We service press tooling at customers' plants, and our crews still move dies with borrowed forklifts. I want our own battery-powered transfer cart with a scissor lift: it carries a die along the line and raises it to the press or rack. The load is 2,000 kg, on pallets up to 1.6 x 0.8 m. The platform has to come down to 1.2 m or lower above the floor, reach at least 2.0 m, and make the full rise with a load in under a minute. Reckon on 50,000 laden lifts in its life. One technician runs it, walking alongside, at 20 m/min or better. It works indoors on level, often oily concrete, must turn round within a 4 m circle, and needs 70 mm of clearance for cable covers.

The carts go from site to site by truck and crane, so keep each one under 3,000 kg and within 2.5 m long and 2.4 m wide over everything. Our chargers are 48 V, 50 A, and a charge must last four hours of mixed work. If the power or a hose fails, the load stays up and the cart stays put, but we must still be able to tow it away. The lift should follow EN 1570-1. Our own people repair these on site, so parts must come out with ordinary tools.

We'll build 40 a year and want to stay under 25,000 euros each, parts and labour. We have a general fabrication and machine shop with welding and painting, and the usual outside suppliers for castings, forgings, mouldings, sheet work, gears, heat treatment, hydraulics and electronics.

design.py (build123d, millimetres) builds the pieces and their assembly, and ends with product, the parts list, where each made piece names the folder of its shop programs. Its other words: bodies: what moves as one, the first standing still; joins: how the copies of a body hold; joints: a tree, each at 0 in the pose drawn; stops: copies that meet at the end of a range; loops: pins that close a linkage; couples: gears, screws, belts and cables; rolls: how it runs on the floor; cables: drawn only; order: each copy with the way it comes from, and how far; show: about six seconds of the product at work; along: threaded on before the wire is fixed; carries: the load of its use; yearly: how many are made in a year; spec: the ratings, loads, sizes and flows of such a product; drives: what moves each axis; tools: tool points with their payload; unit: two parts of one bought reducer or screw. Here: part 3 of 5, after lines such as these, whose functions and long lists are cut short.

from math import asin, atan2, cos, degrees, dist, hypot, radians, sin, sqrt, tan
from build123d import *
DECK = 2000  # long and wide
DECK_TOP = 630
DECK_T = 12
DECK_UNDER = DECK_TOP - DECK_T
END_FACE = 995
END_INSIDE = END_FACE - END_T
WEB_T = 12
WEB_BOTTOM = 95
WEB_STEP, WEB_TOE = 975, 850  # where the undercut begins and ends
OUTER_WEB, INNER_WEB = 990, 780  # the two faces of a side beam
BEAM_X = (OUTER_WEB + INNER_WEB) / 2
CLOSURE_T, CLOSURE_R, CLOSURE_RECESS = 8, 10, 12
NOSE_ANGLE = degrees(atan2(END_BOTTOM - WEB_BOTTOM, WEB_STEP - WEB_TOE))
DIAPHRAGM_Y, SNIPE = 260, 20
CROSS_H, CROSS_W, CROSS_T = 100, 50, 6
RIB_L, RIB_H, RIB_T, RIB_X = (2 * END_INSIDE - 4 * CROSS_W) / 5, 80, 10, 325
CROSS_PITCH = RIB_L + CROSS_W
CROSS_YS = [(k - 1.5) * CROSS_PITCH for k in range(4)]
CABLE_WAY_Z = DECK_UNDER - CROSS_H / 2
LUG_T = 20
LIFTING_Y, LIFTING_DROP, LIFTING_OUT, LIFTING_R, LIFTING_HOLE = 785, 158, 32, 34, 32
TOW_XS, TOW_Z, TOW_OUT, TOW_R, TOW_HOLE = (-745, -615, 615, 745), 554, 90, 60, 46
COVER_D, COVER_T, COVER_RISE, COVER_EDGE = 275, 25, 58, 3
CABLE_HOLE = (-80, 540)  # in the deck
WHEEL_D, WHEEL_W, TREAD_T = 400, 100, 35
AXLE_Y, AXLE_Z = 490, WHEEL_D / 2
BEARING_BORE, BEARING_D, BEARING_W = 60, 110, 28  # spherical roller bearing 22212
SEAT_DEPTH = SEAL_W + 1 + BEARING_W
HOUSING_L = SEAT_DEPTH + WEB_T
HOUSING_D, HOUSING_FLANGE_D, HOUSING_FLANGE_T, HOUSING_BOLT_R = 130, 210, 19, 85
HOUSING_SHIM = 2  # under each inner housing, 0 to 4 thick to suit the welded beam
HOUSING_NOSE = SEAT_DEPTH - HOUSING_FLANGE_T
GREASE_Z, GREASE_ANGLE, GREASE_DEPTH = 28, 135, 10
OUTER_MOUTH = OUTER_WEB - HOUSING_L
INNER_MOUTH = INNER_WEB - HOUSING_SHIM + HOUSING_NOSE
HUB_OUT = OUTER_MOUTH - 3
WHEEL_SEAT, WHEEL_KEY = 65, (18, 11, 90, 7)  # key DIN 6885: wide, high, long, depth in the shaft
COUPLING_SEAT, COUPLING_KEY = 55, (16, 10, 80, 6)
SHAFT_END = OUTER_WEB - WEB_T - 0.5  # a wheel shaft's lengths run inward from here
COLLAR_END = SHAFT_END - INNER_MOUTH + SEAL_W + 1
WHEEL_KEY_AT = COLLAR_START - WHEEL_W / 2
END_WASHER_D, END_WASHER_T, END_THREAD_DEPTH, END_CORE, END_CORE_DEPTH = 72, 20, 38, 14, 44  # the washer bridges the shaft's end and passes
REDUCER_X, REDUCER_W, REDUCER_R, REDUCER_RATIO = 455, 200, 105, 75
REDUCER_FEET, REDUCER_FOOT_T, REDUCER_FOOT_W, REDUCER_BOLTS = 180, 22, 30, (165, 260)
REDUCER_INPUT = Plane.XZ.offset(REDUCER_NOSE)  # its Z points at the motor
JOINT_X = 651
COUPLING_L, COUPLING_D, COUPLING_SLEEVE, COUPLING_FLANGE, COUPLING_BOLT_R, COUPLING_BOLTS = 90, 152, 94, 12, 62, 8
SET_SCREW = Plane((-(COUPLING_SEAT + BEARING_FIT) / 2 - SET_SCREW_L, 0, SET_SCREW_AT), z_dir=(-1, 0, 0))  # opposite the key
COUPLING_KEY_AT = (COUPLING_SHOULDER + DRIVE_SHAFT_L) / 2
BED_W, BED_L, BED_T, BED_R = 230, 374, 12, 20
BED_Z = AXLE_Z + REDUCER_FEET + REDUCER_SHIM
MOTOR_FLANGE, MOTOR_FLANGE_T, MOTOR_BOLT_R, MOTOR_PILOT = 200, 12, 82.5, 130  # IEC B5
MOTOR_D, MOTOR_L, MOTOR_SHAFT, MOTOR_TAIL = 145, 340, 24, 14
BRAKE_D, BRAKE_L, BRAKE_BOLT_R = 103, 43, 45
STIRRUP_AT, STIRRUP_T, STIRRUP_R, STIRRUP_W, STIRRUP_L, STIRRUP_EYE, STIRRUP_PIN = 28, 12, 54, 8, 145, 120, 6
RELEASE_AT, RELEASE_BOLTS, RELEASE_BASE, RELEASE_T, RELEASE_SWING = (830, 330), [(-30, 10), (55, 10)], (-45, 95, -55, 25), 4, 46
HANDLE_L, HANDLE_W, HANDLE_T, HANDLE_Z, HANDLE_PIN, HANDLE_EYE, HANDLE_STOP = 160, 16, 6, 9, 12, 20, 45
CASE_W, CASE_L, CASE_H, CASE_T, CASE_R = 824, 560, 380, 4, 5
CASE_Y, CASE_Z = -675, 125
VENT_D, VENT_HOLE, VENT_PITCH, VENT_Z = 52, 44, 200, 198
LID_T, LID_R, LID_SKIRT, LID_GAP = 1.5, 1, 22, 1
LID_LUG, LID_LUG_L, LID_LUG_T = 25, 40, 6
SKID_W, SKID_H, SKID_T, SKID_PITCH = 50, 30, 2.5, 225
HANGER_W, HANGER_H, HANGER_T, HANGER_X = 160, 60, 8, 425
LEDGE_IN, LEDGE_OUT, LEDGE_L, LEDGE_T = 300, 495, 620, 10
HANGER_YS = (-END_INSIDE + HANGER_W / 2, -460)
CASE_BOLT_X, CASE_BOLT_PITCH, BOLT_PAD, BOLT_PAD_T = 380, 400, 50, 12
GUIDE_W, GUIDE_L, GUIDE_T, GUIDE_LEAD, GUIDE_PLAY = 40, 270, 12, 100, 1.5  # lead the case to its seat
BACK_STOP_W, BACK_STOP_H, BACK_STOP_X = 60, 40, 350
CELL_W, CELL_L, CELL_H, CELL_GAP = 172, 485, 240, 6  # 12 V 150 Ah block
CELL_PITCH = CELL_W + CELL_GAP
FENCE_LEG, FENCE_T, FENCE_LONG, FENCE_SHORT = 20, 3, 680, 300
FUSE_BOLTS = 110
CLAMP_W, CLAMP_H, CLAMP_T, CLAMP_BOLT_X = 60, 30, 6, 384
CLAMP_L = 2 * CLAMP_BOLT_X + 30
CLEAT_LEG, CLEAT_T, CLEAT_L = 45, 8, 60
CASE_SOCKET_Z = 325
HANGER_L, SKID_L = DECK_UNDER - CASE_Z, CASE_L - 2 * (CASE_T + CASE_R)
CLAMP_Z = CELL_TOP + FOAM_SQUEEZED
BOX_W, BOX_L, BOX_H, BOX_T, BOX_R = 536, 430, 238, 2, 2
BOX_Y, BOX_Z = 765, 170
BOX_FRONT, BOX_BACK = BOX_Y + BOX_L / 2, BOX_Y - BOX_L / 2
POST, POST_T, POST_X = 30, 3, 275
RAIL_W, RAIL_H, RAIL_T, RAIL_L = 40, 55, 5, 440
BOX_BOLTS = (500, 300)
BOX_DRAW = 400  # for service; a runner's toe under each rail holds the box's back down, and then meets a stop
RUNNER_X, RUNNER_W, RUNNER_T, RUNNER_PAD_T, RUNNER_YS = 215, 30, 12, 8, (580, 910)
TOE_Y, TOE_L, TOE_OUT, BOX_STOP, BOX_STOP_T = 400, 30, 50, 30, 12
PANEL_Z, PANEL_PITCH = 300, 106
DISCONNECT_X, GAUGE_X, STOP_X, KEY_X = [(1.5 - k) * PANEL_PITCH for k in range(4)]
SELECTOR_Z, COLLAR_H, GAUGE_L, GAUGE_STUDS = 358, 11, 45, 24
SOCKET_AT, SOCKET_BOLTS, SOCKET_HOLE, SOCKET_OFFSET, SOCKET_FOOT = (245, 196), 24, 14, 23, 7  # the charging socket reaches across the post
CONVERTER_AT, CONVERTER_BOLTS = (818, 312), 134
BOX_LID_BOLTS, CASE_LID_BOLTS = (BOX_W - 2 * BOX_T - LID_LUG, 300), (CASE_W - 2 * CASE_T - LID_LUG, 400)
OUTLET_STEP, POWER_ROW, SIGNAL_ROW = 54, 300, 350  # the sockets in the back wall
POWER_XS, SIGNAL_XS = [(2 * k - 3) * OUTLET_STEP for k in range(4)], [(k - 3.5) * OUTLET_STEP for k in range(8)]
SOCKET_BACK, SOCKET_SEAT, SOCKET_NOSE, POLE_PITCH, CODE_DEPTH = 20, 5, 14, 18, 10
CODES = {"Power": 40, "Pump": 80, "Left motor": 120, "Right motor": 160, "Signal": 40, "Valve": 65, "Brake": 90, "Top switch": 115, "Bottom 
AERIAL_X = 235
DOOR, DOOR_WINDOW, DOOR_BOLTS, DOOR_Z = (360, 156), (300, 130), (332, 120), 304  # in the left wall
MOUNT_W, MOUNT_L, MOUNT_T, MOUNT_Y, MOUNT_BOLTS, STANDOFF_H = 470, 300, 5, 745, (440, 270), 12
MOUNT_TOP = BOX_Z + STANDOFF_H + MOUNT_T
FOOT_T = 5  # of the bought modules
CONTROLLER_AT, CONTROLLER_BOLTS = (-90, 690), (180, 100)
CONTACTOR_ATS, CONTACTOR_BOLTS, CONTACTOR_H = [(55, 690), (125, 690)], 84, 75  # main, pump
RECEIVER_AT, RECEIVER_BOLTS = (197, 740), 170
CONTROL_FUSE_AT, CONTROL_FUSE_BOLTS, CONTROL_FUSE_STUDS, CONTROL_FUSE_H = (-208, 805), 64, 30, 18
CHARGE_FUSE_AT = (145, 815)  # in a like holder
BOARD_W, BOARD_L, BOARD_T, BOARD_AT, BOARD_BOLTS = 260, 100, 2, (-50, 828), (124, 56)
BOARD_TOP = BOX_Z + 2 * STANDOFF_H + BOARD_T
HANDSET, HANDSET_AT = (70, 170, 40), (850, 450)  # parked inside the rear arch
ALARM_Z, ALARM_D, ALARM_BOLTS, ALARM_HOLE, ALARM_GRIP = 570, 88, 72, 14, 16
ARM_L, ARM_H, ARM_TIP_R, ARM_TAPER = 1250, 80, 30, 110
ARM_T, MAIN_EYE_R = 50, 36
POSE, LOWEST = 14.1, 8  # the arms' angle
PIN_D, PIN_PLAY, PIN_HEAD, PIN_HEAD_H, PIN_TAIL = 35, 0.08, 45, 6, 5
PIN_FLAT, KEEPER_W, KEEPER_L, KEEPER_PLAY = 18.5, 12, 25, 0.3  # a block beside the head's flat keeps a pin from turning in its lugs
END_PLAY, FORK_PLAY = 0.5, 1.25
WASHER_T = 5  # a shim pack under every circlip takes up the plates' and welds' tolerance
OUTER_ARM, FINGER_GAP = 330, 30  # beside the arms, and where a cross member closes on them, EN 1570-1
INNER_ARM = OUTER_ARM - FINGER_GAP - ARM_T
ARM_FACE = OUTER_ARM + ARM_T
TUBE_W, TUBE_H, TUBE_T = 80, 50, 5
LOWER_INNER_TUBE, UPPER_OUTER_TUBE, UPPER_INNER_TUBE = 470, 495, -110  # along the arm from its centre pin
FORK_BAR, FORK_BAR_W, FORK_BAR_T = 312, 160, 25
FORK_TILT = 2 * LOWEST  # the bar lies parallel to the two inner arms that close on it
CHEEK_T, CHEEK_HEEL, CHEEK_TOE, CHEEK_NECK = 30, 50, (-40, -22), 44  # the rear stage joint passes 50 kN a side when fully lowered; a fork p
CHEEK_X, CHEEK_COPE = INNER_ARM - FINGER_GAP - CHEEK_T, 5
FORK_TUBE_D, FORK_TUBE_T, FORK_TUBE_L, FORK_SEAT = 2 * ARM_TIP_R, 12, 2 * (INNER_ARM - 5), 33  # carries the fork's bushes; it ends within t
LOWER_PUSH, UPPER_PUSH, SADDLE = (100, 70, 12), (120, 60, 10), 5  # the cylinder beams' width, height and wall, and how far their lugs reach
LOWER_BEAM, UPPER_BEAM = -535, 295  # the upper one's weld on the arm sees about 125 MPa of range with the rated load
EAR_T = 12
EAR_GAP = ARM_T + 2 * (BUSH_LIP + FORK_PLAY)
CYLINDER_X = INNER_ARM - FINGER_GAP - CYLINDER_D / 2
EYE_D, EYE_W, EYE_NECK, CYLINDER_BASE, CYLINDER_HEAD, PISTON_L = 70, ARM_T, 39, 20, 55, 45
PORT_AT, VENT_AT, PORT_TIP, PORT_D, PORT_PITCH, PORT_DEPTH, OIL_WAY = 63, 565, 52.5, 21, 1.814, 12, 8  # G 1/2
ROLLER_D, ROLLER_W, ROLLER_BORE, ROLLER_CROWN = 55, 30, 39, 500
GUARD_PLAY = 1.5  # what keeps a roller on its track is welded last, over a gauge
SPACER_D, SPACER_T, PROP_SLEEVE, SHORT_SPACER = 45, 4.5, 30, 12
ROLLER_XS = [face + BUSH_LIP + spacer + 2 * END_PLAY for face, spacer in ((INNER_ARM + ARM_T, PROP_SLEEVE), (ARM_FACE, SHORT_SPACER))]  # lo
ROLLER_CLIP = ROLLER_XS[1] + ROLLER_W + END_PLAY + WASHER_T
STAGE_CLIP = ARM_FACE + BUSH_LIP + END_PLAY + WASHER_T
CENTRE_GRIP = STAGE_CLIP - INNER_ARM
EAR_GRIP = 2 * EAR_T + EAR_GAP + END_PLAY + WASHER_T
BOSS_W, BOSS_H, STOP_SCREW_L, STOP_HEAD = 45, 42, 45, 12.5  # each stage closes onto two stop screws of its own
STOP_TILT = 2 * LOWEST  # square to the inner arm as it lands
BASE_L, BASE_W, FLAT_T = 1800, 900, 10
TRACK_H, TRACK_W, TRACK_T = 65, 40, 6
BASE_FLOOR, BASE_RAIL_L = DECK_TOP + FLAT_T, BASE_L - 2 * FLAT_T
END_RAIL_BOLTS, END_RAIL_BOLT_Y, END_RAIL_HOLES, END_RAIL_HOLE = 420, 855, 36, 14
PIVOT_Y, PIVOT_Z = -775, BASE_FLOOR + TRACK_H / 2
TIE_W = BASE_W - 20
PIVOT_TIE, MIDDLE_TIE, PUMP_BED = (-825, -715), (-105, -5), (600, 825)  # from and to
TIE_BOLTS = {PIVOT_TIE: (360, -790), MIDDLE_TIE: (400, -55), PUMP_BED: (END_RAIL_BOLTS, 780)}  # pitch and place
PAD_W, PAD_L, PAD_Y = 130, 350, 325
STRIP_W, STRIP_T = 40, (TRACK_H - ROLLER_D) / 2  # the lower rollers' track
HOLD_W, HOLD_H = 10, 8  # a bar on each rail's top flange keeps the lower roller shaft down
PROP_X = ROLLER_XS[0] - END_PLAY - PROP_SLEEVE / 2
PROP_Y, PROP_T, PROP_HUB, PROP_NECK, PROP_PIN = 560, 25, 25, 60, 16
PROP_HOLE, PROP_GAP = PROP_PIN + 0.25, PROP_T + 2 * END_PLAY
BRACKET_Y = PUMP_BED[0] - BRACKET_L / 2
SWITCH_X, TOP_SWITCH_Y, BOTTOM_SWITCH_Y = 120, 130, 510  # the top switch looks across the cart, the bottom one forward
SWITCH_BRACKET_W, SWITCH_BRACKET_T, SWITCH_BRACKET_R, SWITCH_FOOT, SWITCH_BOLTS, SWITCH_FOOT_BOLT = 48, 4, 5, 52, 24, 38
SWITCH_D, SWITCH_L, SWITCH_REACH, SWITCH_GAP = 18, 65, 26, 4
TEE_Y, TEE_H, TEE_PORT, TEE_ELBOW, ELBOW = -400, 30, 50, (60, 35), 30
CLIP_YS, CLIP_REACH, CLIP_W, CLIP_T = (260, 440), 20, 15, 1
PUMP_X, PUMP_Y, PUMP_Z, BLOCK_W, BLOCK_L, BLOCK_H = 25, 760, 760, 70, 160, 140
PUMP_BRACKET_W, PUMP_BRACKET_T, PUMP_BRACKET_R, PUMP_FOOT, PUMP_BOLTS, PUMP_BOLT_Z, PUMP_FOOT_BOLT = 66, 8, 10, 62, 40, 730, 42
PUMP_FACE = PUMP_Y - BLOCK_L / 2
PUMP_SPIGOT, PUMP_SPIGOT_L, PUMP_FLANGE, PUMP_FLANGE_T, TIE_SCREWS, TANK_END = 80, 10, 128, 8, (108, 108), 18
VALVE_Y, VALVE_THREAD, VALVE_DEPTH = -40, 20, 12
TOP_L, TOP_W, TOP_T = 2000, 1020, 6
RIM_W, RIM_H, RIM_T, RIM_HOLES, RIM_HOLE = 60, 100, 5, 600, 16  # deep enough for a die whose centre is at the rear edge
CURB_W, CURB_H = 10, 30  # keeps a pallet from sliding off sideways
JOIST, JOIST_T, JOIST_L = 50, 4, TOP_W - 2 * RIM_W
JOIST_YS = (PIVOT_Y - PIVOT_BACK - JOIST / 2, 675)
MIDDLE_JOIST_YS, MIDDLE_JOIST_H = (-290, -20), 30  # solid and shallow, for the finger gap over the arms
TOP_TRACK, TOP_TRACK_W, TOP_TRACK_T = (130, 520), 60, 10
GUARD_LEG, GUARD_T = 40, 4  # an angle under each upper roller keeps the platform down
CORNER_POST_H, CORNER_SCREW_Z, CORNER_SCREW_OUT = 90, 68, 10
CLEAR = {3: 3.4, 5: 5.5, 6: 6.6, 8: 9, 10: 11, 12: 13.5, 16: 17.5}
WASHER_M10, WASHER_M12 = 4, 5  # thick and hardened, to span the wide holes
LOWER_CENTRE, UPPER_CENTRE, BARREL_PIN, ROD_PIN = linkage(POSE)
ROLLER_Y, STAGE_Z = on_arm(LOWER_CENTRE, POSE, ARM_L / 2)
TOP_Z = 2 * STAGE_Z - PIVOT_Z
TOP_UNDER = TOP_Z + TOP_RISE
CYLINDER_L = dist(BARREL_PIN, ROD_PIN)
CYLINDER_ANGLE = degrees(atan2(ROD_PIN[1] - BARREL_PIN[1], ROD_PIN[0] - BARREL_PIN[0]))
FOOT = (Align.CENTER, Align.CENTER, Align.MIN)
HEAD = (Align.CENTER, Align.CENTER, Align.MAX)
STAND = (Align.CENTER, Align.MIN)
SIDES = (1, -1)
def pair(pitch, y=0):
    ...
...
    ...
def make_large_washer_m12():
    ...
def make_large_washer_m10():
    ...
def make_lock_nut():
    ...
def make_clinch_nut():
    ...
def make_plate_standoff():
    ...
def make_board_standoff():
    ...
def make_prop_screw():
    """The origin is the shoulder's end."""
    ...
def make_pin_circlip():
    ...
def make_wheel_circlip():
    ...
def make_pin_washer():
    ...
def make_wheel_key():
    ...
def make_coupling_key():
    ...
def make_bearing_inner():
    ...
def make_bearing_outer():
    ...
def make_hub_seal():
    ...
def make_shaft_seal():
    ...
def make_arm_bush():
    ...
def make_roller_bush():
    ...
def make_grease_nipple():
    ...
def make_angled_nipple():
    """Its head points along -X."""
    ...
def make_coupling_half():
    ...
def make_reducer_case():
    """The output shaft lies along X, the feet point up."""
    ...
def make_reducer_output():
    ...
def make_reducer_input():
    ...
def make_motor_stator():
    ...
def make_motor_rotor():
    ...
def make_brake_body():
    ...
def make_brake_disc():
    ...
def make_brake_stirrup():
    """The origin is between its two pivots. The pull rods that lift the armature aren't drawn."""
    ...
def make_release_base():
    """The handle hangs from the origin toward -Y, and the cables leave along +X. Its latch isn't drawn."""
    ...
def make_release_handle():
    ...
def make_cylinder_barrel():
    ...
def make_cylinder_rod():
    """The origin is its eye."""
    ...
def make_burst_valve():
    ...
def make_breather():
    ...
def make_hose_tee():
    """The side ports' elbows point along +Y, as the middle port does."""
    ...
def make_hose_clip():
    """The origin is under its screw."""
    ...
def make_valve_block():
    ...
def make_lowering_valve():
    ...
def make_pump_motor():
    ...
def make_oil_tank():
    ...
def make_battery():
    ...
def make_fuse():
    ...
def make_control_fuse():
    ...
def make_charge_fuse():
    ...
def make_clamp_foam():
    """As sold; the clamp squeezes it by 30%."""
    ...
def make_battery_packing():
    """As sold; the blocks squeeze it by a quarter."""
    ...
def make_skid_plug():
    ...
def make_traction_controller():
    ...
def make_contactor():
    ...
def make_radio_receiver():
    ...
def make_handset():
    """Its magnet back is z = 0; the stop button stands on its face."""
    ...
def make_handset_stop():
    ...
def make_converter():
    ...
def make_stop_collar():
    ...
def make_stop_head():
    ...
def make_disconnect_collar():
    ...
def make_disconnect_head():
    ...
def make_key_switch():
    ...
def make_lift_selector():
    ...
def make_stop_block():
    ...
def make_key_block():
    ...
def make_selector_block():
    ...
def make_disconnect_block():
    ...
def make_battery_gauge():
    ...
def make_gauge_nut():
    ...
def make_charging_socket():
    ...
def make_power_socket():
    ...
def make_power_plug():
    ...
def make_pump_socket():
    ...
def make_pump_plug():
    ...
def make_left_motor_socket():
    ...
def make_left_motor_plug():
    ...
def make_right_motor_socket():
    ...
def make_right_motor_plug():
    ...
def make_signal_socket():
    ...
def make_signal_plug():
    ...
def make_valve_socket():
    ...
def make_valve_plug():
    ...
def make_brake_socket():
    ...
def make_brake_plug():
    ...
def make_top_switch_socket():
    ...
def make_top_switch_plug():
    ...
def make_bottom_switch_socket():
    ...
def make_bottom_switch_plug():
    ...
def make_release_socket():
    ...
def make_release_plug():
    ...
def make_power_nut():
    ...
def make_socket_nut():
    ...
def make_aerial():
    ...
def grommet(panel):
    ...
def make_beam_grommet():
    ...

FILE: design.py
def make_deck_grommet():
    return grommet(DECK_T)


def make_vent_plug():
    with BuildPart() as plug:
        Cylinder(VENT_D / 2, 3, align=FOOT)
        chamfer(rims(plug, VENT_D, 3), 2)
        Cylinder(VENT_HOLE / 2 - 0.1, CASE_T, align=HEAD)
        with Locations((0, 0, -CASE_T)):
            Cone(VENT_HOLE / 2 - 0.6, VENT_HOLE / 2 + 0.35, 4, align=HEAD)  # the barb
        Cylinder(VENT_HOLE / 2 - 1.1, CASE_T + 4, align=HEAD, mode=Mode.SUBTRACT)
        with PolarLocations(0, 4, 0, 180):
            Box(2 * VENT_D, 2, CASE_T + 4, align=HEAD, mode=Mode.SUBTRACT)
        with GridLocations(0, 8, 1, 3):
            Box(26, 1.5, 6, mode=Mode.SUBTRACT)
    return plug.part


def make_limit_switch():
    """The sensing face is z = 0."""
    with BuildPart() as switch:
        Cylinder(SWITCH_D / 2, SWITCH_L, align=HEAD)
    return switch.part


def make_switch_nut():
    return hexagon(24, 4, SWITCH_D)


def make_alarm_base():
    with BuildPart() as base:
        Cylinder(ALARM_D / 2, FOOT_T, align=FOOT)
        Cylinder(60 / 2, 16, align=FOOT)
        Cylinder((ALARM_HOLE - 1) / 2, ALARM_GRIP, align=HEAD)  # the cord grip
        with Locations(*pair(ALARM_BOLTS)):
            Hole(CLEAR[5] / 2)
    return base.part


def make_alarm_lens():
    with BuildPart() as lens:
        with Locations((0, 0, 16)):
            Cylinder(60 / 2, 52, align=FOOT)
        fillet(rims(lens, 60, 68), 24)
    return lens.part


def make_alarm_cage():
    with BuildPart() as cage:
        with BuildSketch(Plane.XZ) as bow:
            with Locations((0, FOOT_T)):
                Rectangle(78, 72, align=STAND)
            fillet(bow.vertices().group_by(Axis.Y)[-1], 30)
            with Locations((0, FOOT_T - 30)):
                RectangleRounded(72, 99, 27, align=STAND, mode=Mode.SUBTRACT)
        wires = extrude(amount=1.5, both=True, mode=Mode.PRIVATE)
        with PolarLocations(0, 2, 45, 180):
            add(wires)
        with Locations((0, 0, 38)):
            add(ring(80, 74, 3))
    return cage.part


# Places

X, Y, Z = Vector(1, 0, 0), Vector(0, 1, 0), Vector(0, 0, 1)
CART = Rot(0, 0, -90)  # the cart's frame on the floor, where it travels along X
HALF_TURNS = (Rot(0, 0, 0), Rot(0, 0, 180))
WHEELS = [(side, end) for end in SIDES for side in SIDES]  # the first two are driven
LOWER_OUTER, LOWER_INNER, UPPER_OUTER, UPPER_INNER = FRAMES = [
    Location((0, *centre), (angle, 0, 0)) for centre in (LOWER_CENTRE, UPPER_CENTRE) for angle in (POSE, -POSE)]
ARM_STARTS = (OUTER_ARM, INNER_ARM, OUTER_ARM, INNER_ARM)
CYLINDER_WAY = Vector(0, cos(radians(CYLINDER_ANGLE)), sin(radians(CYLINDER_ANGLE)))
REDUCERS = [Location((side * REDUCER_X, AXLE_Y, AXLE_Z)) for side in SIDES]
MOTORS = [reducer * REDUCER_INPUT.location for reducer in REDUCERS]
REDUCER_SCREWS = [place for side in SIDES for place in grid(REDUCER_BOLTS, side * REDUCER_X, AXLE_Y)]
CASE_BOLTS = grid((2 * CASE_BOLT_X, CASE_BOLT_PITCH), 0, CASE_Y)
CASE_BACK = CASE_Y + CASE_L / 2
CELL_XS = [(k - 1.5) * CELL_PITCH for k in range(4)]
BASE_BOLTS = [place for span in TIE_BOLTS for place in pair(*TIE_BOLTS[span])] + pair(END_RAIL_BOLTS, END_RAIL_BOLT_Y)
NOSE_Y = WEB_TOE - (CLOSURE_RECESS + CLOSURE_T + CLOSURE_R) * tan(radians(NOSE_ANGLE / 2))


def put(x, y, z, facing=Z, along=None):
    """A place whose Z points the way it is facing, and whose X lies along the other way."""
    return Plane((x, y, z), along or (Y if abs(facing.X) > 0.5 else X), facing).location


def slab(x, thickness, y=0, z=0):
    """For a plate that stands across X from x outward."""
    return put(x if x > 0 else x - thickness, y, z, X)


def axle(wheel, x, way=1, turn=0):
    """On a wheel's axis at x from the middle, facing outward (1) or inward (-1)."""
    side, end = wheel
    return put(side * x, end * AXLE_Y, AXLE_Z, side * way * X, Z) * Rot(0, 0, turn)


def ears(middle, gap=EAR_GAP):
    """Where the two lugs of a fork begin."""
    return middle - gap / 2 - EAR_T, middle + gap / 2


def down_stop(frame, side, along, member):
    """The places of a boss's top and of its screw's head; the boss stands on a cross member of that height."""
    axis = frame * Location((side * TOP_FORK, -along, 0), (-STOP_TILT, 0, 0)) * Rot(0, 0, 90)
    return axis * Pos(0, 0, member / 2 / cos(radians(STOP_TILT)) + BOSS_H), axis * Pos(0, 0, along * sin(radians(STOP_TILT)) - ARM_H / 2 - STOP_HEAD)


HOUSINGS = [axle(w, OUTER_MOUTH, 1, 180 - GREASE_ANGLE) for w in WHEELS] + [axle(w, INNER_MOUTH, -1) for w in WHEELS]
SHAFTS = [axle(w, SHAFT_END, -1) for w in WHEELS]
NIPPLES = [p * Rot(0, 0, GREASE_ANGLE) * Location((HOUSING_FLANGE_D / 2, 0, GREASE_Z), (0, 90, 0)) for p in HOUSINGS]  # the outer ones look out under the webs
COUPLINGS = [put(side * JOINT_X, AXLE_Y, AXLE_Z, way * side * X, Z) for way in SIDES for side in SIDES]  # on the wheel shafts, then on the reducers
BASE_FORK, TOP_FORK = OUTER_ARM + ARM_T / 2, INNER_ARM + ARM_T / 2
FORKS = [(BASE_FORK, (PIVOT_Y, PIVOT_Z)), (TOP_FORK, (PIVOT_Y, TOP_Z)), (CYLINDER_X, BARREL_PIN), (CYLINDER_X, ROD_PIN)]
PIVOT_PINS = [put(side * ears(middle)[0], *eye, side * X) for middle, eye in FORKS for side in SIDES]
ARM_PLACES = [frame * slab(side * x, ARM_T) for frame, x in zip(FRAMES, ARM_STARTS) for side in SIDES]
STOP_BOSSES, STOP_SCREWS = zip(*[down_stop(LOWER_OUTER, side, -LOWER_BEAM, LOWER_PUSH[1]) for side in SIDES],
                               *[down_stop(UPPER_OUTER * Rot(180, 0, 0), side, UPPER_OUTER_TUBE, TUBE_H) for side in SIDES])
CENTRE_PINS = [put(side * ARM_FACE, *centre, -side * X) for centre in (LOWER_CENTRE, UPPER_CENTRE) for side in SIDES]
STAGE_SHAFTS = [put(0, y, STAGE_Z, X) for y in (ROLLER_Y, PIVOT_Y)]
ROLLER_SHAFTS = [put(0, ROLLER_Y, z, X) for z in (PIVOT_Z, TOP_Z)]
ROLLERS = [put(side * x, ROLLER_Y, z, side * X) for x, z in zip(ROLLER_XS, (PIVOT_Z, TOP_Z)) for side in SIDES]
FORK = LOWER_OUTER * Location((0, FORK_BAR, 0), (-FORK_TILT, 0, 0))
FORK_BUSHES = [put(side * (FORK_TUBE_L / 2 - ROLLER_W), ROLLER_Y, STAGE_Z, side * X) for side in SIDES]
SWITCH_WAYS = (X, -Y)  # top, bottom
SWITCH_WALLS = [put(SWITCH_X, y, PIVOT_Z, way, Z) for y, way in zip((TOP_SWITCH_Y, BOTTOM_SWITCH_Y), SWITCH_WAYS)]
BRAKES = [motor * Pos(0, 0, MOTOR_L) for motor in MOTORS]

RELEASE = put(INNER_WEB, *RELEASE_AT, -X, -Y)
HANDLE = RELEASE * Location((0, 0, HANDLE_Z), (0, 0, RELEASE_SWING / 2))
PROP_SCREWS = [put(side * ears(PROP_X, PROP_GAP)[0], PROP_Y, PIVOT_Z, side * X) for side in SIDES]
SHAFT_CLIPS = [*[p * Pos(0, 0, CENTRE_GRIP) for p in CENTRE_PINS],
               *[put(side * STAGE_CLIP, y, STAGE_Z, side * X) for y in (ROLLER_Y, PIVOT_Y) for side in SIDES],
               *[put(side * ROLLER_CLIP, ROLLER_Y, z, side * X) for z in (PIVOT_Z, TOP_Z) for side in SIDES],
               *[p * Pos(0, 0, EAR_GRIP) for p in PIVOT_PINS]]
BARRELS = [put(side * CYLINDER_X, *BARREL_PIN, CYLINDER_WAY, (-side * X).cross(CYLINDER_WAY)) for side in SIDES]
CORNER_POSTS = [put(x, y, TOP_UNDER + TOP_T, Z, X * (y / abs(y))) for x, y in grid((TOP_W - JOIST, TOP_L - JOIST))]
ALARMS = [put(0, end * END_FACE, ALARM_Z, end * Y) for end in (-1, 1)]
PUMP_MOTOR = put(PUMP_X + BLOCK_W / 2, PUMP_Y, PUMP_Z, X)
VALVE = put(PUMP_X, PUMP_Y + VALVE_Y, PUMP_Z + BLOCK_H / 2)
LID_SCREWS = [put(x, y, CASE_Z + CASE_H) for x, y in grid(CASE_LID_BOLTS, 0, CASE_Y)] + [put(x, y, BOX_Z + BOX_H) for x, y in grid(BOX_LID_BOLTS, 0, BOX_Y)]
DOOR_SCREWS = [put(-BOX_W / 2, y, z, -X) for y, z in grid(DOOR_BOLTS, BOX_Y, DOOR_Z)]
FUSE = put(CELL_PITCH, CASE_Y, CLAMP_Z + CLAMP_T)
PACKINGS = ([put(x, y, CASE_Z + CASE_T) for x, y in grid((2 * CELL_PITCH, CELL_L + CELL_GAP), 0, CASE_Y)]
            + [put(k * CELL_PITCH, CASE_Y, CASE_Z + CASE_T, Z, Y) for k in (2, -2, -1, 0, 1)])
CASE_SOCKET = put(0, CASE_BACK, CASE_Z + CASE_SOCKET_Z, Y)
POWER_CIRCUITS, SIGNAL_CIRCUITS = ("Left motor", "Right motor", "Pump", "Power"), ("Brake", "Valve", "Top switch", "Bottom switch", "Signal", "Signal", "Release", "Brake")
OUTLETS = [("Power", CASE_SOCKET), *[(name, put(x, BOX_BACK, POWER_ROW, -Y)) for name, x in zip(POWER_CIRCUITS, POWER_XS)],
           *[(name, put(x, BOX_BACK, SIGNAL_ROW, -Y)) for name, x in zip(SIGNAL_CIRCUITS, SIGNAL_XS)]]
SOCKETS = {name: [place for circuit, place in OUTLETS if circuit == name] for name in CODES}
SEATS = {name: [place * Pos(0, 0, SOCKET_SEAT) for place in places] for name, places in SOCKETS.items()}
PARKED = put(INNER_WEB, *HANDSET_AT, -X, -Y)

if __name__ == "__main__":
    screw_m10, screw_m8, screw_m5, button_m6 = make_screw_m10(), make_screw_m8(), make_screw_m5(), make_button_screw_m6()
    nut_m12, arm_bush = make_nut_m12(), make_arm_bush()

    def at(places, piece):
        return [CART * place * piece for place in places]

    assembly = Compound(children=[
        CART * put(0, (CROSS_YS[2] - DECK / 2) / 2, DECK_UNDER) * make_front_deck(),  # Front deck-1
        CART * put(0, (CROSS_YS[2] + DECK / 2) / 2, DECK_UNDER) * make_rear_deck(),  # Rear deck-1
        *at([slab(side * (OUTER_WEB - WEB_T), WEB_T) for side in SIDES], make_outer_web()),  # Outer web
        *at([slab(side * INNER_WEB, WEB_T) for side in SIDES], make_inner_web()),  # Inner web
        CART * put(0, -END_INSIDE, 0, -Y) * make_front_plate(),  # Front plate-1
        CART * put(0, END_FACE, 0, -Y) * make_rear_plate(),  # Rear plate-1
        *at([put(side * BEAM_X, end * NOSE_Y, WEB_BOTTOM + CLOSURE_RECESS, Z, end * Y) for side, end in WHEELS], make_beam_nose()),  # Beam nose
        *at([put(side * BEAM_X, 0, WEB_BOTTOM + CLOSURE_RECESS) for side in SIDES], make_beam_floor()),  # Beam floor
        *at([put(side * BEAM_X, end * DIAPHRAGM_Y, DECK_UNDER, -Y) for side, end in WHEELS], make_diaphragm()),  # Diaphragm
        *at([put(-INNER_WEB, y + CROSS_W / 2, CABLE_WAY_Z, X, Z) for y in CROSS_YS], make_cross_beam()),  # Cross beam
        *at([put(side * RIB_X, k * CROSS_PITCH, DECK_UNDER, X) for k in range(-2, 3) for side in SIDES], make_deck_rib()),  # Deck rib
        *at([put(side * OUTER_WEB, end * LIFTING_Y + side * LUG_T / 2, DECK_UNDER, -side * Y, side * X) for side, end in WHEELS], make_lifting_lug()),  # Lifting lug
        *at([put(x - LUG_T / 2, END_FACE, TOW_Z, X) for x in TOW_XS], make_tow_lug()),  # Tow lug
        *at([axle(w, OUTER_WEB) * Pos(COVER_RISE, 0) for w in WHEELS], make_round_cover()),  # Round cover
        *at([put(side * HANGER_X, y, CASE_Z, Z, -side * Y) for y in HANGER_YS for side in SIDES], make_battery_hanger()),  # Battery hanger
        *at([put(side * (LEDGE_IN + LEDGE_OUT) / 2, CASE_Y, CASE_Z - LEDGE_T, Z, side * X) for side in SIDES], make_battery_ledge()),  # Battery ledge
        *at([put(side * (CASE_W / 2 + GUIDE_PLAY), (sum(HANGER_YS) - GUIDE_L) / 2, CASE_Z + GUIDE_T / 2, side * Z, side * X) for side in SIDES], make_battery_guide()),  # Battery guide
        *at([put(side * BACK_STOP_X, CASE_BACK, CASE_Z + BACK_STOP_H / 2, Y) for side in SIDES], make_battery_stop()),  # Battery stop
        *at([put(x, y, BOX_Z - RAIL_T) for x, y in grid((2 * POST_X + POST, RAIL_L - POST), 0, BOX_Y)], make_box_hanger()),  # Box hanger
        *at([put(side * POST_X, BOX_Y - side * RAIL_L / 2, BOX_Z - RAIL_T, side * Y, -side * X) for side in SIDES], make_box_rail()),  # Box rail
        *at([put(x, y, BOX_Z - RAIL_T - BOX_STOP_T) for x, y in pair(2 * POST_X - RAIL_W, TOE_Y + TOE_L + BOX_DRAW + BOX_STOP / 2)], make_box_stop()),  # Box stop
        *at([put(side * REDUCER_X, AXLE_Y, BED_Z) for side in SIDES], make_drive_bed()),  # Drive bed
        *at([put(0, y + CROSS_W / 2, CABLE_WAY_Z, -Y) for y in CROSS_YS], make_beam_grommet()),  # Beam grommet
        CART * put(*CABLE_HOLE, DECK_UNDER) * make_deck_grommet(),  # Deck grommet-1
        *at([axle(w, HUB_OUT - WHEEL_W / 2) for w in WHEELS], make_wheel_core()),  # Wheel core
        *at([axle(w, HUB_OUT - WHEEL_W / 2) for w in WHEELS], make_wheel_tread()),  # Wheel tread
        *at(SHAFTS[:2], make_drive_shaft()),  # Drive shaft
        *at(SHAFTS[2:], make_idle_shaft()),  # Idle shaft
        *at([p * put(WHEEL_SEAT / 2 - WHEEL_KEY[3], 0, WHEEL_KEY_AT, X, Z) for p in SHAFTS], make_wheel_key()),  # Wheel key
        *at([p * put(COUPLING_SEAT / 2 - COUPLING_KEY[3], 0, COUPLING_KEY_AT, X, Z) for p in SHAFTS[:2]], make_coupling_key()),  # Coupling key
        *at([axle(w, HUB_OUT) for w in WHEELS], make_seal_sleeve()),  # Seal sleeve
        *at([axle(w, OUTER_WEB - WEB_T) for w in WHEELS], make_end_washer()),  # End washer
        *at([p * Pos(0, 0, COLLAR_END + BEARING_W) for p in SHAFTS], make_wheel_circlip()),  # Wheel circlip
        *at(HOUSINGS, make_bearing_housing()),  # Bearing housing
        *at([p * Pos(0, 0, HOUSING_NOSE - HOUSING_SHIM) for p in HOUSINGS[4:]], make_housing_shim()),  # Housing shim
        *at([p * Pos(0, 0, SEAT_DEPTH - BEARING_W) for p in HOUSINGS], make_bearing_outer()),  # Bearing outer
        *at([p * Pos(0, 0, SEAT_DEPTH - BEARING_W) for p in HOUSINGS], make_bearing_inner()),  # Bearing inner
        *at(HOUSINGS, make_hub_seal()),  # Hub seal
        *at([p * Location((0, 0, HOUSING_L), (180, 0, 0)) for p in HOUSINGS[4:6]], make_shaft_seal()),  # Shaft seal
        *at(NIPPLES[:4], make_angled_nipple()),  # Angled nipple
        *at(NIPPLES[4:], make_grease_nipple()),  # Grease nipple
        *at([axle(w, OUTER_WEB + COVER_T) for w in WHEELS] + [p * Pos(0, 0, HOUSING_L) for p in HOUSINGS[6:]], make_hub_cap()),  # Hub cap
        *at([p * Location((x, y, HOUSING_NOSE), (180, 0, 0)) for p in HOUSINGS[:4] for x, y in circle_of(HOUSING_BOLT_R, 4)], screw_m10),  # Screw M10
        *at([p * Pos(x, y, SEAT_DEPTH) for p in HOUSINGS[4:] for x, y in circle_of(HOUSING_BOLT_R, 4)], make_long_screw_m10()),  # Long screw M10
        *at([axle(w, OUTER_WEB - WEB_T + END_WASHER_T) for w in WHEELS], make_bolt_m16()),  # Bolt M16
        *at(REDUCERS, make_reducer_case()),  # Reducer case
        *at([p * put(0, 0, 0, side * X, Z) for p, side in zip(REDUCERS, SIDES)], make_reducer_output()),  # Reducer output
        *at(MOTORS, make_reducer_input()),  # Reducer input
        *at([p * Pos(0, y, REDUCER_FEET) for p in REDUCERS for y, _ in pair(REDUCER_BOLTS[1])], make_reducer_shim()),  # Reducer shim
        *at([put(x, y, AXLE_Z + REDUCER_FEET - REDUCER_FOOT_T, -Z) for x, y in REDUCER_SCREWS], make_screw_m12()),  # Screw M12
        *at([put(x, y, BED_Z + BED_T) for x, y in REDUCER_SCREWS], make_large_washer_m12()),  # Large washer M12
        *at([put(x, y, BED_Z + BED_T + WASHER_M12) for x, y in REDUCER_SCREWS], nut_m12),  # Nut M12
        *at(MOTORS, make_motor_stator()),  # Motor stator
        *at(MOTORS, make_motor_rotor()),  # Motor rotor
        *at(BRAKES, make_brake_body()),  # Brake body
        *at(BRAKES, make_brake_disc()),  # Brake disc
        *at([p * Pos(0, 0, STIRRUP_AT) for p in BRAKES], make_brake_stirrup()),  # Brake stirrup
        *at([p * Pos(x, y, BRAKE_L) for p in BRAKES for x, y in circle_of(BRAKE_BOLT_R, 3, 90)], make_brake_screw()),  # Brake screw
        *at([p * Pos(x, y, MOTOR_FLANGE_T) for p in MOTORS for x, y in circle_of(MOTOR_BOLT_R, 4, 45)], screw_m10),  # Screw M10
        *at(COUPLINGS, make_coupling_half()),  # Coupling half
        *at([p * SET_SCREW.location for p in COUPLINGS], make_set_screw()),  # Set screw
        *at([p * Pos(x, y, COUPLING_FLANGE) for p in COUPLINGS[:2] for x, y in COUPLING_HOLES], make_bolt_m10()),  # Bolt M10
        *at([p * Pos(x, y, COUPLING_FLANGE) for p in COUPLINGS[2:] for x, y in COUPLING_HOLES], make_nut_m10()),  # Nut M10
        *at([turn * put(BASE_W / 2, BASE_RAIL_L / 2, PIVOT_Z, -Y, Z) for turn in HALF_TURNS], make_base_rail()),  # Base rail
        CART * put(-BASE_W / 2, -BASE_L / 2, DECK_TOP, X) * make_front_rail(),  # Front rail-1
        CART * put(BASE_W / 2, BASE_L / 2, DECK_TOP, -X, -Y) * make_rear_rail(),  # Rear rail-1
        CART * put(0, sum(PIVOT_TIE) / 2, DECK_TOP) * make_pivot_tie(),  # Pivot tie-1
        CART * put(0, sum(MIDDLE_TIE) / 2, DECK_TOP) * make_middle_tie(),  # Middle tie-1
        CART * put(0, sum(PUMP_BED) / 2, DECK_TOP) * make_pump_bed(),  # Pump bed-1
        *at([put(x, y, DECK_TOP) for x, y in pair(TIE_W - PAD_W, PAD_Y)], make_track_pad()),  # Track pad
        *at([put(x, y, BASE_FLOOR) for x, y in pair(2 * ROLLER_XS[0] + STRIP_W, PAD_Y)], make_wear_strip()),  # Wear strip
        *at([put(x, y, PIVOT_Z + (SPACER_D + HOLD_H) / 2 + GUARD_PLAY, Y) for x, y in pair(BASE_W - 2 * TRACK_W - HOLD_W, PAD_Y - PAD_L / 2)], make_shaft_guard()),  # Shaft guard
        *at([put(x, PIVOT_Y, PIVOT_Z, X) for side in SIDES for x in ears(side * BASE_FORK)], make_pivot_lug()),  # Pivot lug
        *at([put(x, y, BASE_FLOOR) for x, y in BASE_BOLTS], make_base_bolt()),  # Base bolt
        *at([put(x, y, DECK_UNDER, -Z) for x, y in BASE_BOLTS], make_nut_m16()),  # Nut M16
        *at([put(side * PROP_X, BRACKET_Y, DECK_TOP) for side in SIDES], make_prop_bracket()),  # Prop bracket
        *at([put(x, PROP_Y, PIVOT_Z, X) for side in SIDES for x in ears(side * PROP_X, PROP_GAP)], make_prop_lug()),  # Prop lug
        *at([slab(side * (PROP_X - PROP_T / 2), PROP_T, PROP_Y, PIVOT_Z) for side in SIDES], make_prop()),  # Prop
        *at(PROP_SCREWS, make_prop_screw()),  # Prop screw
        *at([p * Pos(0, 0, -2.5) for p in PROP_SCREWS], make_washer_m12()),  # Washer M12
        *at([p * Location((0, 0, -2.5), (180, 0, 0)) for p in PROP_SCREWS], nut_m12),  # Nut M12
        *at([put(x, y, BASE_FLOOR) for x, y in BRACKET_SCREWS], make_short_screw_m10()),  # Short screw M10
        *at([p * put(DECK_TOP - PIVOT_Z, 0, SWITCH_BRACKET_T + SWITCH_BRACKET_R, X, -Z) for p in SWITCH_WALLS], make_switch_bracket()),  # Switch bracket
        *at([put(x, y, DECK_TOP + SWITCH_BRACKET_T) for x, y in SWITCH_SCREWS], make_button_screw_m8()),  # Button screw M8
        *at([p * Pos(0, 0, SWITCH_REACH) for p in SWITCH_WALLS], make_limit_switch()),  # Limit switch
        *at([p * put(0, 0, (face > 0) * SWITCH_BRACKET_T, face * Z, Y) for p in SWITCH_WALLS for face in SIDES], make_switch_nut()),  # Switch nut
        CART * put(0, TEE_Y, DECK_TOP) * make_hose_tee(),  # Hose tee-1
        CART * put(0, TEE_Y, DECK_TOP + TEE_H) * make_tee_screw(),  # Tee screw-1
        CART * put(PUMP_X, PUMP_FACE - PUMP_BRACKET_T - PUMP_BRACKET_R, BASE_FLOOR, Z, Y) * make_pump_bracket(),  # Pump bracket-1
        CART * put(PUMP_X, PUMP_Y, PUMP_Z) * make_valve_block(),  # Valve block-1
        CART * PUMP_MOTOR * make_pump_motor(),  # Pump motor-1
        CART * put(PUMP_X - BLOCK_W / 2, PUMP_Y, PUMP_Z, -X, -Y) * make_oil_tank(),  # Oil tank-1
        CART * VALVE * make_lowering_valve(),  # Lowering valve-1
        *at([PUMP_MOTOR * Pos(x, y, PUMP_FLANGE_T) for x, y in grid(TIE_SCREWS)], make_tie_screw()),  # Tie screw
        *at([put(PUMP_X + x, PUMP_FACE - PUMP_BRACKET_T, z, -Y) for x, z in pair(PUMP_BOLTS, PUMP_BOLT_Z)], screw_m10),  # Screw M10
        *at([put(x, y, BASE_FLOOR + PUMP_BRACKET_T) for x, y in PUMP_SCREWS], screw_m10),  # Screw M10
        *at(ARM_PLACES[:2], make_main_arm()),  # Main arm
        *at(ARM_PLACES[2:], make_arm()),  # Arm
        *at([frame * put(side * (x + ARM_T / 2) + face * ARM_T / 2, k * ARM_L / 2, 0, face * X, Y if k else Z)
             for frame, x in zip(FRAMES, ARM_STARTS) for side in SIDES for k in (-1, 0, 1) if k or x == INNER_ARM for face in SIDES], arm_bush),  # Arm bush
        *at([put(side * CYLINDER_X + face * EYE_W / 2, *eye, face * X, CYLINDER_WAY) for eye in (BARREL_PIN, ROD_PIN) for side in SIDES for face in SIDES], arm_bush),  # Arm bush
        CART * FORK * put(0, 0, -FORK_BAR_T / 2, Z, Y) * make_fork_bar(),  # Fork bar-1
        *at([FORK * slab(side * CHEEK_X, CHEEK_T) for side in SIDES], make_fork_cheek()),  # Fork cheek
        CART * put(-FORK_TUBE_L / 2, ROLLER_Y, STAGE_Z, X) * make_fork_tube(),  # Fork tube-1
        CART * LOWER_INNER * put(SWITCH_X + SWITCH_REACH + SWITCH_GAP, LOWER_INNER_TUBE + TUBE_W / 2, 0, X) * make_switch_flag(),  # Switch flag-1
        CART * UPPER_OUTER * put(-OUTER_ARM, UPPER_OUTER_TUBE, 0, X) * make_outer_tube(),  # Outer tube-1
        *at([LOWER_INNER * put(-INNER_ARM, LOWER_INNER_TUBE, 0, X), UPPER_INNER * put(-INNER_ARM, UPPER_INNER_TUBE, 0, X)], make_inner_tube()),  # Inner tube
        CART * LOWER_OUTER * put(-OUTER_ARM, LOWER_BEAM, 0, X) * make_lower_beam(),  # Lower beam-1
        CART * UPPER_INNER * put(-INNER_ARM, UPPER_BEAM, 0, X) * make_upper_beam(),  # Upper beam-1
        *at([LOWER_OUTER * put(x, LOWER_BEAM, 0, X) for side in SIDES for x in ears(side * CYLINDER_X)], make_barrel_lug()),  # Barrel lug
        *at([UPPER_INNER * put(x, UPPER_BEAM, 0, X) for side in SIDES for x in ears(side * CYLINDER_X)], make_rod_lug()),  # Rod lug
        *at(STOP_BOSSES, make_stop_boss()),  # Stop boss
        *at(STOP_BOSSES, make_lock_nut()),  # Lock nut
        *at(STOP_SCREWS, make_stop_screw()),  # Stop screw
        *at(CENTRE_PINS, make_centre_pin()),  # Centre pin
        *at(PIVOT_PINS, make_pivot_pin()),  # Pivot pin
        *at([p * Pos(-PIN_FLAT - KEEPER_PLAY - KEEPER_W / 2, 0, -PIN_HEAD_H) for p in PIVOT_PINS], make_pin_keeper()),  # Pin keeper
        *at(STAGE_SHAFTS, make_stage_shaft()),  # Stage shaft
        *at(ROLLER_SHAFTS, make_roller_shaft()),  # Roller shaft
        *at(ROLLERS, make_roller()),  # Roller
        *at(ROLLERS + FORK_BUSHES, make_roller_bush()),  # Roller bush
        *at([p * Pos(0, 0, -END_PLAY - PROP_SLEEVE) for p in ROLLERS[:2]], make_prop_sleeve()),  # Prop sleeve
        *at([p * Pos(0, 0, ROLLER_W + END_PLAY) for p in ROLLERS[:2]], make_long_spacer()),  # Long spacer
        *at([p * Pos(0, 0, -END_PLAY - SHORT_SPACER) for p in ROLLERS[2:]], make_short_spacer()),  # Short spacer
        *at([p * Pos(0, 0, -WASHER_T) for p in SHAFT_CLIPS], make_pin_washer()),  # Pin washer
        *at(SHAFT_CLIPS, make_pin_circlip()),  # Pin circlip
        *at(BARRELS, make_cylinder_barrel()),  # Cylinder barrel
        *at([p * Pos(0, 0, CYLINDER_L) for p in BARRELS], make_cylinder_rod()),  # Cylinder rod
        *at([p * put(0, PORT_TIP, PORT_AT, Y) for p in BARRELS], make_burst_valve()),  # Burst valve
        *at([p * put(0, PORT_TIP, VENT_AT, Y) for p in BARRELS], make_breather()),  # Breather
        CART * put(0, 0, TOP_UNDER) * make_top_plate(),  # Top plate-1
        *at([turn * put((TOP_W - RIM_W) / 2, 0, TOP_UNDER - RIM_H / 2, Y) for turn in HALF_TURNS], make_side_rim()),  # Side rim
        CART * put(0, (RIM_W - TOP_L) / 2, TOP_UNDER - RIM_H / 2, X, -Y) * make_front_rim(),  # Front rim-1
        CART * put(0, (TOP_L - RIM_W) / 2, TOP_UNDER - RIM_H / 2, X) * make_rear_rim(),  # Rear rim-1
        *at([put(-JOIST_L / 2, y, TOP_UNDER - JOIST / 2, X) for y in JOIST_YS], make_joist()),  # Joist
        *at([put(-JOIST_L / 2, y, TOP_UNDER - MIDDLE_JOIST_H / 2, X) for y in MIDDLE_JOIST_YS], make_middle_joist()),  # Middle joist
        *at([put(x, y, TOP_UNDER - TOP_TRACK_T) for x, y in pair(JOIST_L - TOP_TRACK_W, sum(TOP_TRACK) / 2)], make_top_track()),  # Top track
        *at([put(side * JOIST_L / 2, TOP_TRACK[side < 0], TOP_Z - ROLLER_D / 2 - GUARD_PLAY - GUARD_T, side * Y, -side * X) for side in SIDES], make_roller_guard()),  # Roller guard
        *at([put(x + EAR_T, PIVOT_Y, TOP_Z, -X) for side in SIDES for x in ears(side * TOP_FORK)], make_platform_lug()),  # Platform lug
        CART * put((RIM_W - TOP_W) / 2, 0, TOP_UNDER - RIM_H, -Z) * make_rim_stub(),  # Rim stub-1
        *at(CORNER_POSTS, make_corner_post()),  # Corner post
        *at([put(x, y, TOP_UNDER + TOP_T) for x, y in pair(TOP_W - 2 * JOIST + CURB_W)], make_side_curb()),  # Side curb

        *at([p * put(0, -JOIST / 2 - CORNER_SCREW_OUT, CORNER_SCREW_Z, -Y) for p in CORNER_POSTS], screw_m8),  # Screw M8
        *at([p * put(0, -JOIST / 2, CORNER_SCREW_Z, -Y) for p in CORNER_POSTS], make_nut_m8()),  # Nut M8
        CART * put(0, CASE_Y, CASE_Z) * make_battery_case(),  # Battery case-1
        *at([slab(side * (CASE_W / 2 - CASE_T), CASE_T, CASE_Y, CASE_Z + CASE_T) for side in SIDES], make_case_side()),  # Case side
        *at([put(k * SKID_PITCH, CASE_Y + SKID_L / 2, CASE_Z - SKID_H / 2, -Y) for k in (-1, 0, 1)], make_skid()),  # Skid
        *at([put(k * SKID_PITCH, CASE_Y + end * SKID_L / 2, CASE_Z - SKID_H / 2, end * Y) for end in SIDES for k in (-1, 0, 1)], make_skid_plug()),  # Skid plug
        *at([put(side * (CASE_W / 2 - CASE_T), CASE_Y + side * CLEAT_L / 2, CLAMP_Z, -side * Y, -side * X) for side in SIDES], make_clamp_cleat()),  # Clamp cleat
        *at([put(-end * FENCE_LONG / 2, CASE_Y + end * (CELL_L / 2 + CELL_GAP), CASE_Z + CASE_T, end * X, end * Y) for end in SIDES], make_long_fence()),  # Long fence
        *at([put(side * (2 * CELL_PITCH + CELL_GAP / 2), CASE_Y + side * FENCE_SHORT / 2, CASE_Z + CASE_T, -side * Y, side * X) for side in SIDES], make_short_fence()),  # Short fence
        *at(PACKINGS, make_battery_packing()),  # Battery packing
        *at([put(x, y, CASE_Z + CASE_T) for x, y in CASE_BOLTS], make_bolt_pad()),  # Bolt pad
        *at([put(x, y, CASE_Z - LEDGE_T, -Z) for x, y in CASE_BOLTS], make_large_washer_m10()),  # Large washer M10
        *at([put(x, y, CASE_Z - LEDGE_T - WASHER_M10, -Z) for x, y in CASE_BOLTS], screw_m10),  # Screw M10
        *at([put(k * VENT_PITCH, CASE_Y - CASE_L / 2, CASE_Z + VENT_Z + row * VENT_PITCH / 2, -Y) for row in SIDES for k in (-1, 0, 1)], make_vent_plug()),  # Vent plug
        *at([put(x, CASE_Y, CASE_Z + CASE_T) for x in CELL_XS], make_battery()),  # Battery
        CART * put(-CLAMP_L / 2, CASE_Y, CLAMP_Z, X) * make_battery_clamp(),  # Battery clamp-1
        CART * put(0, CASE_Y, CLAMP_Z) * make_clamp_foam(),  # Clamp foam-1
        *at([put(x, y, CLAMP_Z + CLAMP_T) for x, y in pair(2 * CLAMP_BOLT_X, CASE_Y)], screw_m8),  # Screw M8
        CART * FUSE * make_fuse(),  # Fuse-1
        *at([FUSE * Pos(x, y, FOOT_T) for x, y in pair(FUSE_BOLTS)], screw_m5),  # Screw M5
        CART * put(0, CASE_Y, CASE_Z + CASE_H + LID_T, -Z) * make_case_lid(),  # Case lid-1
        *at([p * Pos(0, 0, -LID_LUG_T) for p in LID_SCREWS], make_lid_lug()),  # Lid lug
        *at([p * Pos(0, 0, LID_T) for p in LID_SCREWS[:4]], button_m6),  # Button screw M6
        CART * put(0, BOX_Y, BOX_Z) * make_control_box(),  # Control box-1
        CART * put(-BOX_W / 2, BOX_Y, DOOR_Z, -X) * make_service_door(),  # Service door-1
        *at([put(x, y, BOX_Z + BOX_T) for x, y in grid(BOX_BOLTS, 0, BOX_Y)] + [p * Location((0, 0, -BOX_T), (180, 0, 0)) for p in DOOR_SCREWS], make_clinch_nut()),  # Clinch nut
        *at([put(x, y, BOX_Z + BOX_T) for x, y in RUNNER_SCREWS], make_clinch_nut()),  # Clinch nut
        *at([put(x, y, BOX_Z - RUNNER_PAD_T) for x, y in pair(2 * RUNNER_X, sum(RUNNER_YS) / 2)], make_runner_pad()),  # Runner pad
        *at([put(side * RUNNER_X, TOE_Y, BOX_Z - RUNNER_PAD_T - RUNNER_T / 2, side * Z, side * X) for side in SIDES], make_box_runner()),  # Box runner
        *at([put(x, y, BOX_Z - RUNNER_PAD_T - RUNNER_T, -Z) for x, y in RUNNER_SCREWS], make_runner_screw()),  # Runner screw
        *at([put(x, y, BOX_Z) for x, y in grid(MOUNT_BOLTS, 0, MOUNT_Y)], make_plate_standoff()),  # Plate standoff
        CART * put(0, MOUNT_Y, MOUNT_TOP - MOUNT_T) * make_mounting_plate(),  # Mounting plate-1
        *at([put(x, y, MOUNT_TOP - MOUNT_T) for x, y in BOARD_SCREWS], make_board_standoff()),  # Board standoff
        CART * put(*BOARD_AT, BOARD_TOP - BOARD_T) * make_relay_board(),  # Relay board-1
        *at([put(x, y, BOARD_TOP) for x, y in BOARD_SCREWS], make_board_screw()),  # Board screw
        CART * put(*CONTROLLER_AT, MOUNT_TOP) * make_traction_controller(),  # Traction controller-1
        *at([put(x, y, MOUNT_TOP) for x, y in CONTACTOR_ATS], make_contactor()),  # Contactor
        CART * put(*RECEIVER_AT, MOUNT_TOP) * make_radio_receiver(),  # Radio receiver-1
        CART * put(*CONTROL_FUSE_AT, MOUNT_TOP) * make_control_fuse(),  # Control fuse-1
        CART * put(*CHARGE_FUSE_AT, MOUNT_TOP) * make_charge_fuse(),  # Charge fuse-1
        *at([put(x, y, MOUNT_TOP + FOOT_T) for x, y in MODULE_SCREWS], screw_m5),  # Screw M5
        *at([put(x, y, MOUNT_TOP) for x, y in grid(MOUNT_BOLTS, 0, MOUNT_Y)], button_m6),  # Button screw M6
        CART * put(BOX_W / 2 - BOX_T, *CONVERTER_AT, -X) * make_converter(),  # Converter-1
        *at([put(BOX_W / 2, CONVERTER_AT[0] + y, CONVERTER_AT[1], X) for y, _ in pair(CONVERTER_BOLTS)]
            + [put(SOCKET_AT[0], BOX_FRONT - BOX_T, SOCKET_AT[1] + z, -Y) for _, z in SOCKET_SCREWS], make_button_screw_m5()),  # Button screw M5
        CART * put(SOCKET_AT[0], BOX_FRONT, SOCKET_AT[1], Y) * make_charging_socket(),  # Charging socket-1
        CART * put(DISCONNECT_X, BOX_FRONT, PANEL_Z, Y) * make_disconnect_collar(),  # Disconnect collar-1
        CART * put(DISCONNECT_X, BOX_FRONT + COLLAR_H, PANEL_Z, Y) * make_disconnect_head(),  # Disconnect head-1
        CART * put(DISCONNECT_X, BOX_FRONT - BOX_T, PANEL_Z, -Y) * make_disconnect_block(),  # Disconnect block-1
        CART * put(GAUGE_X, BOX_FRONT, PANEL_Z, Y) * make_battery_gauge(),  # Battery gauge-1
        CART * put(GAUGE_X, BOX_FRONT - BOX_T, PANEL_Z, -Y) * make_gauge_nut(),  # Gauge nut-1
        CART * put(STOP_X, BOX_FRONT, PANEL_Z, Y) * make_stop_collar(),  # Stop collar-1
        CART * put(STOP_X, BOX_FRONT + COLLAR_H, PANEL_Z, Y) * make_stop_head(),  # Stop head-1
        CART * put(KEY_X, BOX_FRONT, PANEL_Z, Y) * make_key_switch(),  # Key switch-1
        CART * put(STOP_X, BOX_FRONT, SELECTOR_Z, Y) * make_lift_selector(),  # Lift selector-1
        CART * put(STOP_X, BOX_FRONT - BOX_T, PANEL_Z, -Y) * make_stop_block(),  # Stop block-1
        CART * put(KEY_X, BOX_FRONT - BOX_T, PANEL_Z, -Y) * make_key_block(),  # Key block-1
        CART * put(STOP_X, BOX_FRONT - BOX_T, SELECTOR_Z, -Y) * make_selector_block(),  # Selector block-1
        *at(SOCKETS["Power"], make_power_socket()),  # Power socket
        *at(SEATS["Power"], make_power_plug()),  # Power plug
        *at(SOCKETS["Pump"], make_pump_socket()),  # Pump socket
        *at(SEATS["Pump"], make_pump_plug()),  # Pump plug
        *at(SOCKETS["Left motor"], make_left_motor_socket()),  # Left motor socket
        *at(SEATS["Left motor"], make_left_motor_plug()),  # Left motor plug
        *at(SOCKETS["Right motor"], make_right_motor_socket()),  # Right motor socket
        *at(SEATS["Right motor"], make_right_motor_plug()),  # Right motor plug
        *at(SOCKETS["Signal"], make_signal_socket()),  # Signal socket
        *at(SEATS["Signal"], make_signal_plug()),  # Signal plug
        *at(SOCKETS["Valve"], make_valve_socket()),  # Valve socket
        *at(SEATS["Valve"], make_valve_plug()),  # Valve plug
        *at(SOCKETS["Brake"], make_brake_socket()),  # Brake socket
        *at(SEATS["Brake"], make_brake_plug()),  # Brake plug
        *at(SOCKETS["Top switch"], make_top_switch_socket()),  # Top switch socket
        *at(SEATS["Top switch"], make_top_switch_plug()),  # Top switch plug
        *at(SOCKETS["Bottom switch"], make_bottom_switch_socket()),  # Bottom switch socket
        *at(SEATS["Bottom switch"], make_bottom_switch_plug()),  # Bottom switch plug
        *at(SOCKETS["Release"], make_release_socket()),  # Release socket
        *at(SEATS["Release"], make_release_plug()),  # Release plug
        CART * put(AERIAL_X, BOX_BACK, SIGNAL_ROW, -Y) * make_aerial(),  # Aerial-1
        *at([CASE_SOCKET * put(0, 0, -CASE_T, -Z)] + [put(x, BOX_BACK + BOX_T, POWER_ROW, Y) for x in POWER_XS], make_power_nut()),  # Power nut
        *at([put(x, BOX_BACK + BOX_T, z, Y) for x, z in SMALL_SOCKETS], make_socket_nut()),  # Socket nut
        CART * put(0, BOX_Y, BOX_Z + BOX_H + LID_T, -Z) * make_box_lid(),  # Box lid-1
        *at([p * Pos(0, 0, LID_T) for p in LID_SCREWS[4:]], button_m6),  # Button screw M6
        *at([put(x, y, BOX_Z - RAIL_T, -Z) for x, y in grid(BOX_BOLTS, 0, BOX_Y)], button_m6),  # Button screw M6
        *at([put(x, y, DECK_TOP) for x, y in CLIP_SCREWS], make_hose_clip()),  # Hose clip
        *at([put(x, y, DECK_TOP + 2 * CLIP_T) for x, y in CLIP_SCREWS], button_m6),  # Button screw M6
        *at([p * Pos(0, 0, BOX_T) for p in DOOR_SCREWS], button_m6),  # Button screw M6
        *at(ALARMS, make_alarm_base()),  # Alarm base
        *at(ALARMS, make_alarm_lens()),  # Alarm lens
        *at(ALARMS, make_alarm_cage()),  # Alarm cage
        CART * RELEASE * make_release_base(),  # Release base-1
        CART * HANDLE * make_release_handle(),  # Release handle-1
        *at([RELEASE * Pos(x, y, RELEASE_T) for x, y in RELEASE_BOLTS], make_button_screw_m8()),  # Button screw M8
        CART * PARKED * make_handset(),  # Handset-1
        CART * PARKED * Pos(0, HANDSET[1] / 2 - 25, HANDSET[2]) * make_handset_stop(),  # Handset stop-1
        *at([p * Pos(x, y, FOOT_T) for p in ALARMS for x, y in pair(ALARM_BOLTS)], screw_m5),  # Screw M5
    ])


# Product

def turned(x, y, z):
    """A point or a way of the cart's frame in the floor's."""
    return [y, -x, z]


def copies(name, first, last=None):
    """copies("Roller", 4) are all four; copies("Roller", 3, 4) the third and fourth."""
    return [f"{name}-{k}" for k in (range(first, last + 1) if last else range(1, first + 1))]


def twice(names):
    return [name for name in names for _ in SIDES]


def made(material, finish, *names):
    return {name: {"folder": name.lower().replace(" ", "_"), "material": material, "finish": finish} for name in names}


def bought(name, material, finish, grams, *threads, **more):
    return {"bought": name, "material": material, "finish": finish, "grams": grams, **({"threads": list(threads)} if threads else {}), **more}


def thread(d, pitch, start, end, male=False):
    return {"male": male, "d": d, "pitch": pitch, "from": list(start), "to": list(end)}


def stem(d, pitch, length):
    return thread(d, pitch, (0, 0, 0), (0, 0, -length), True)
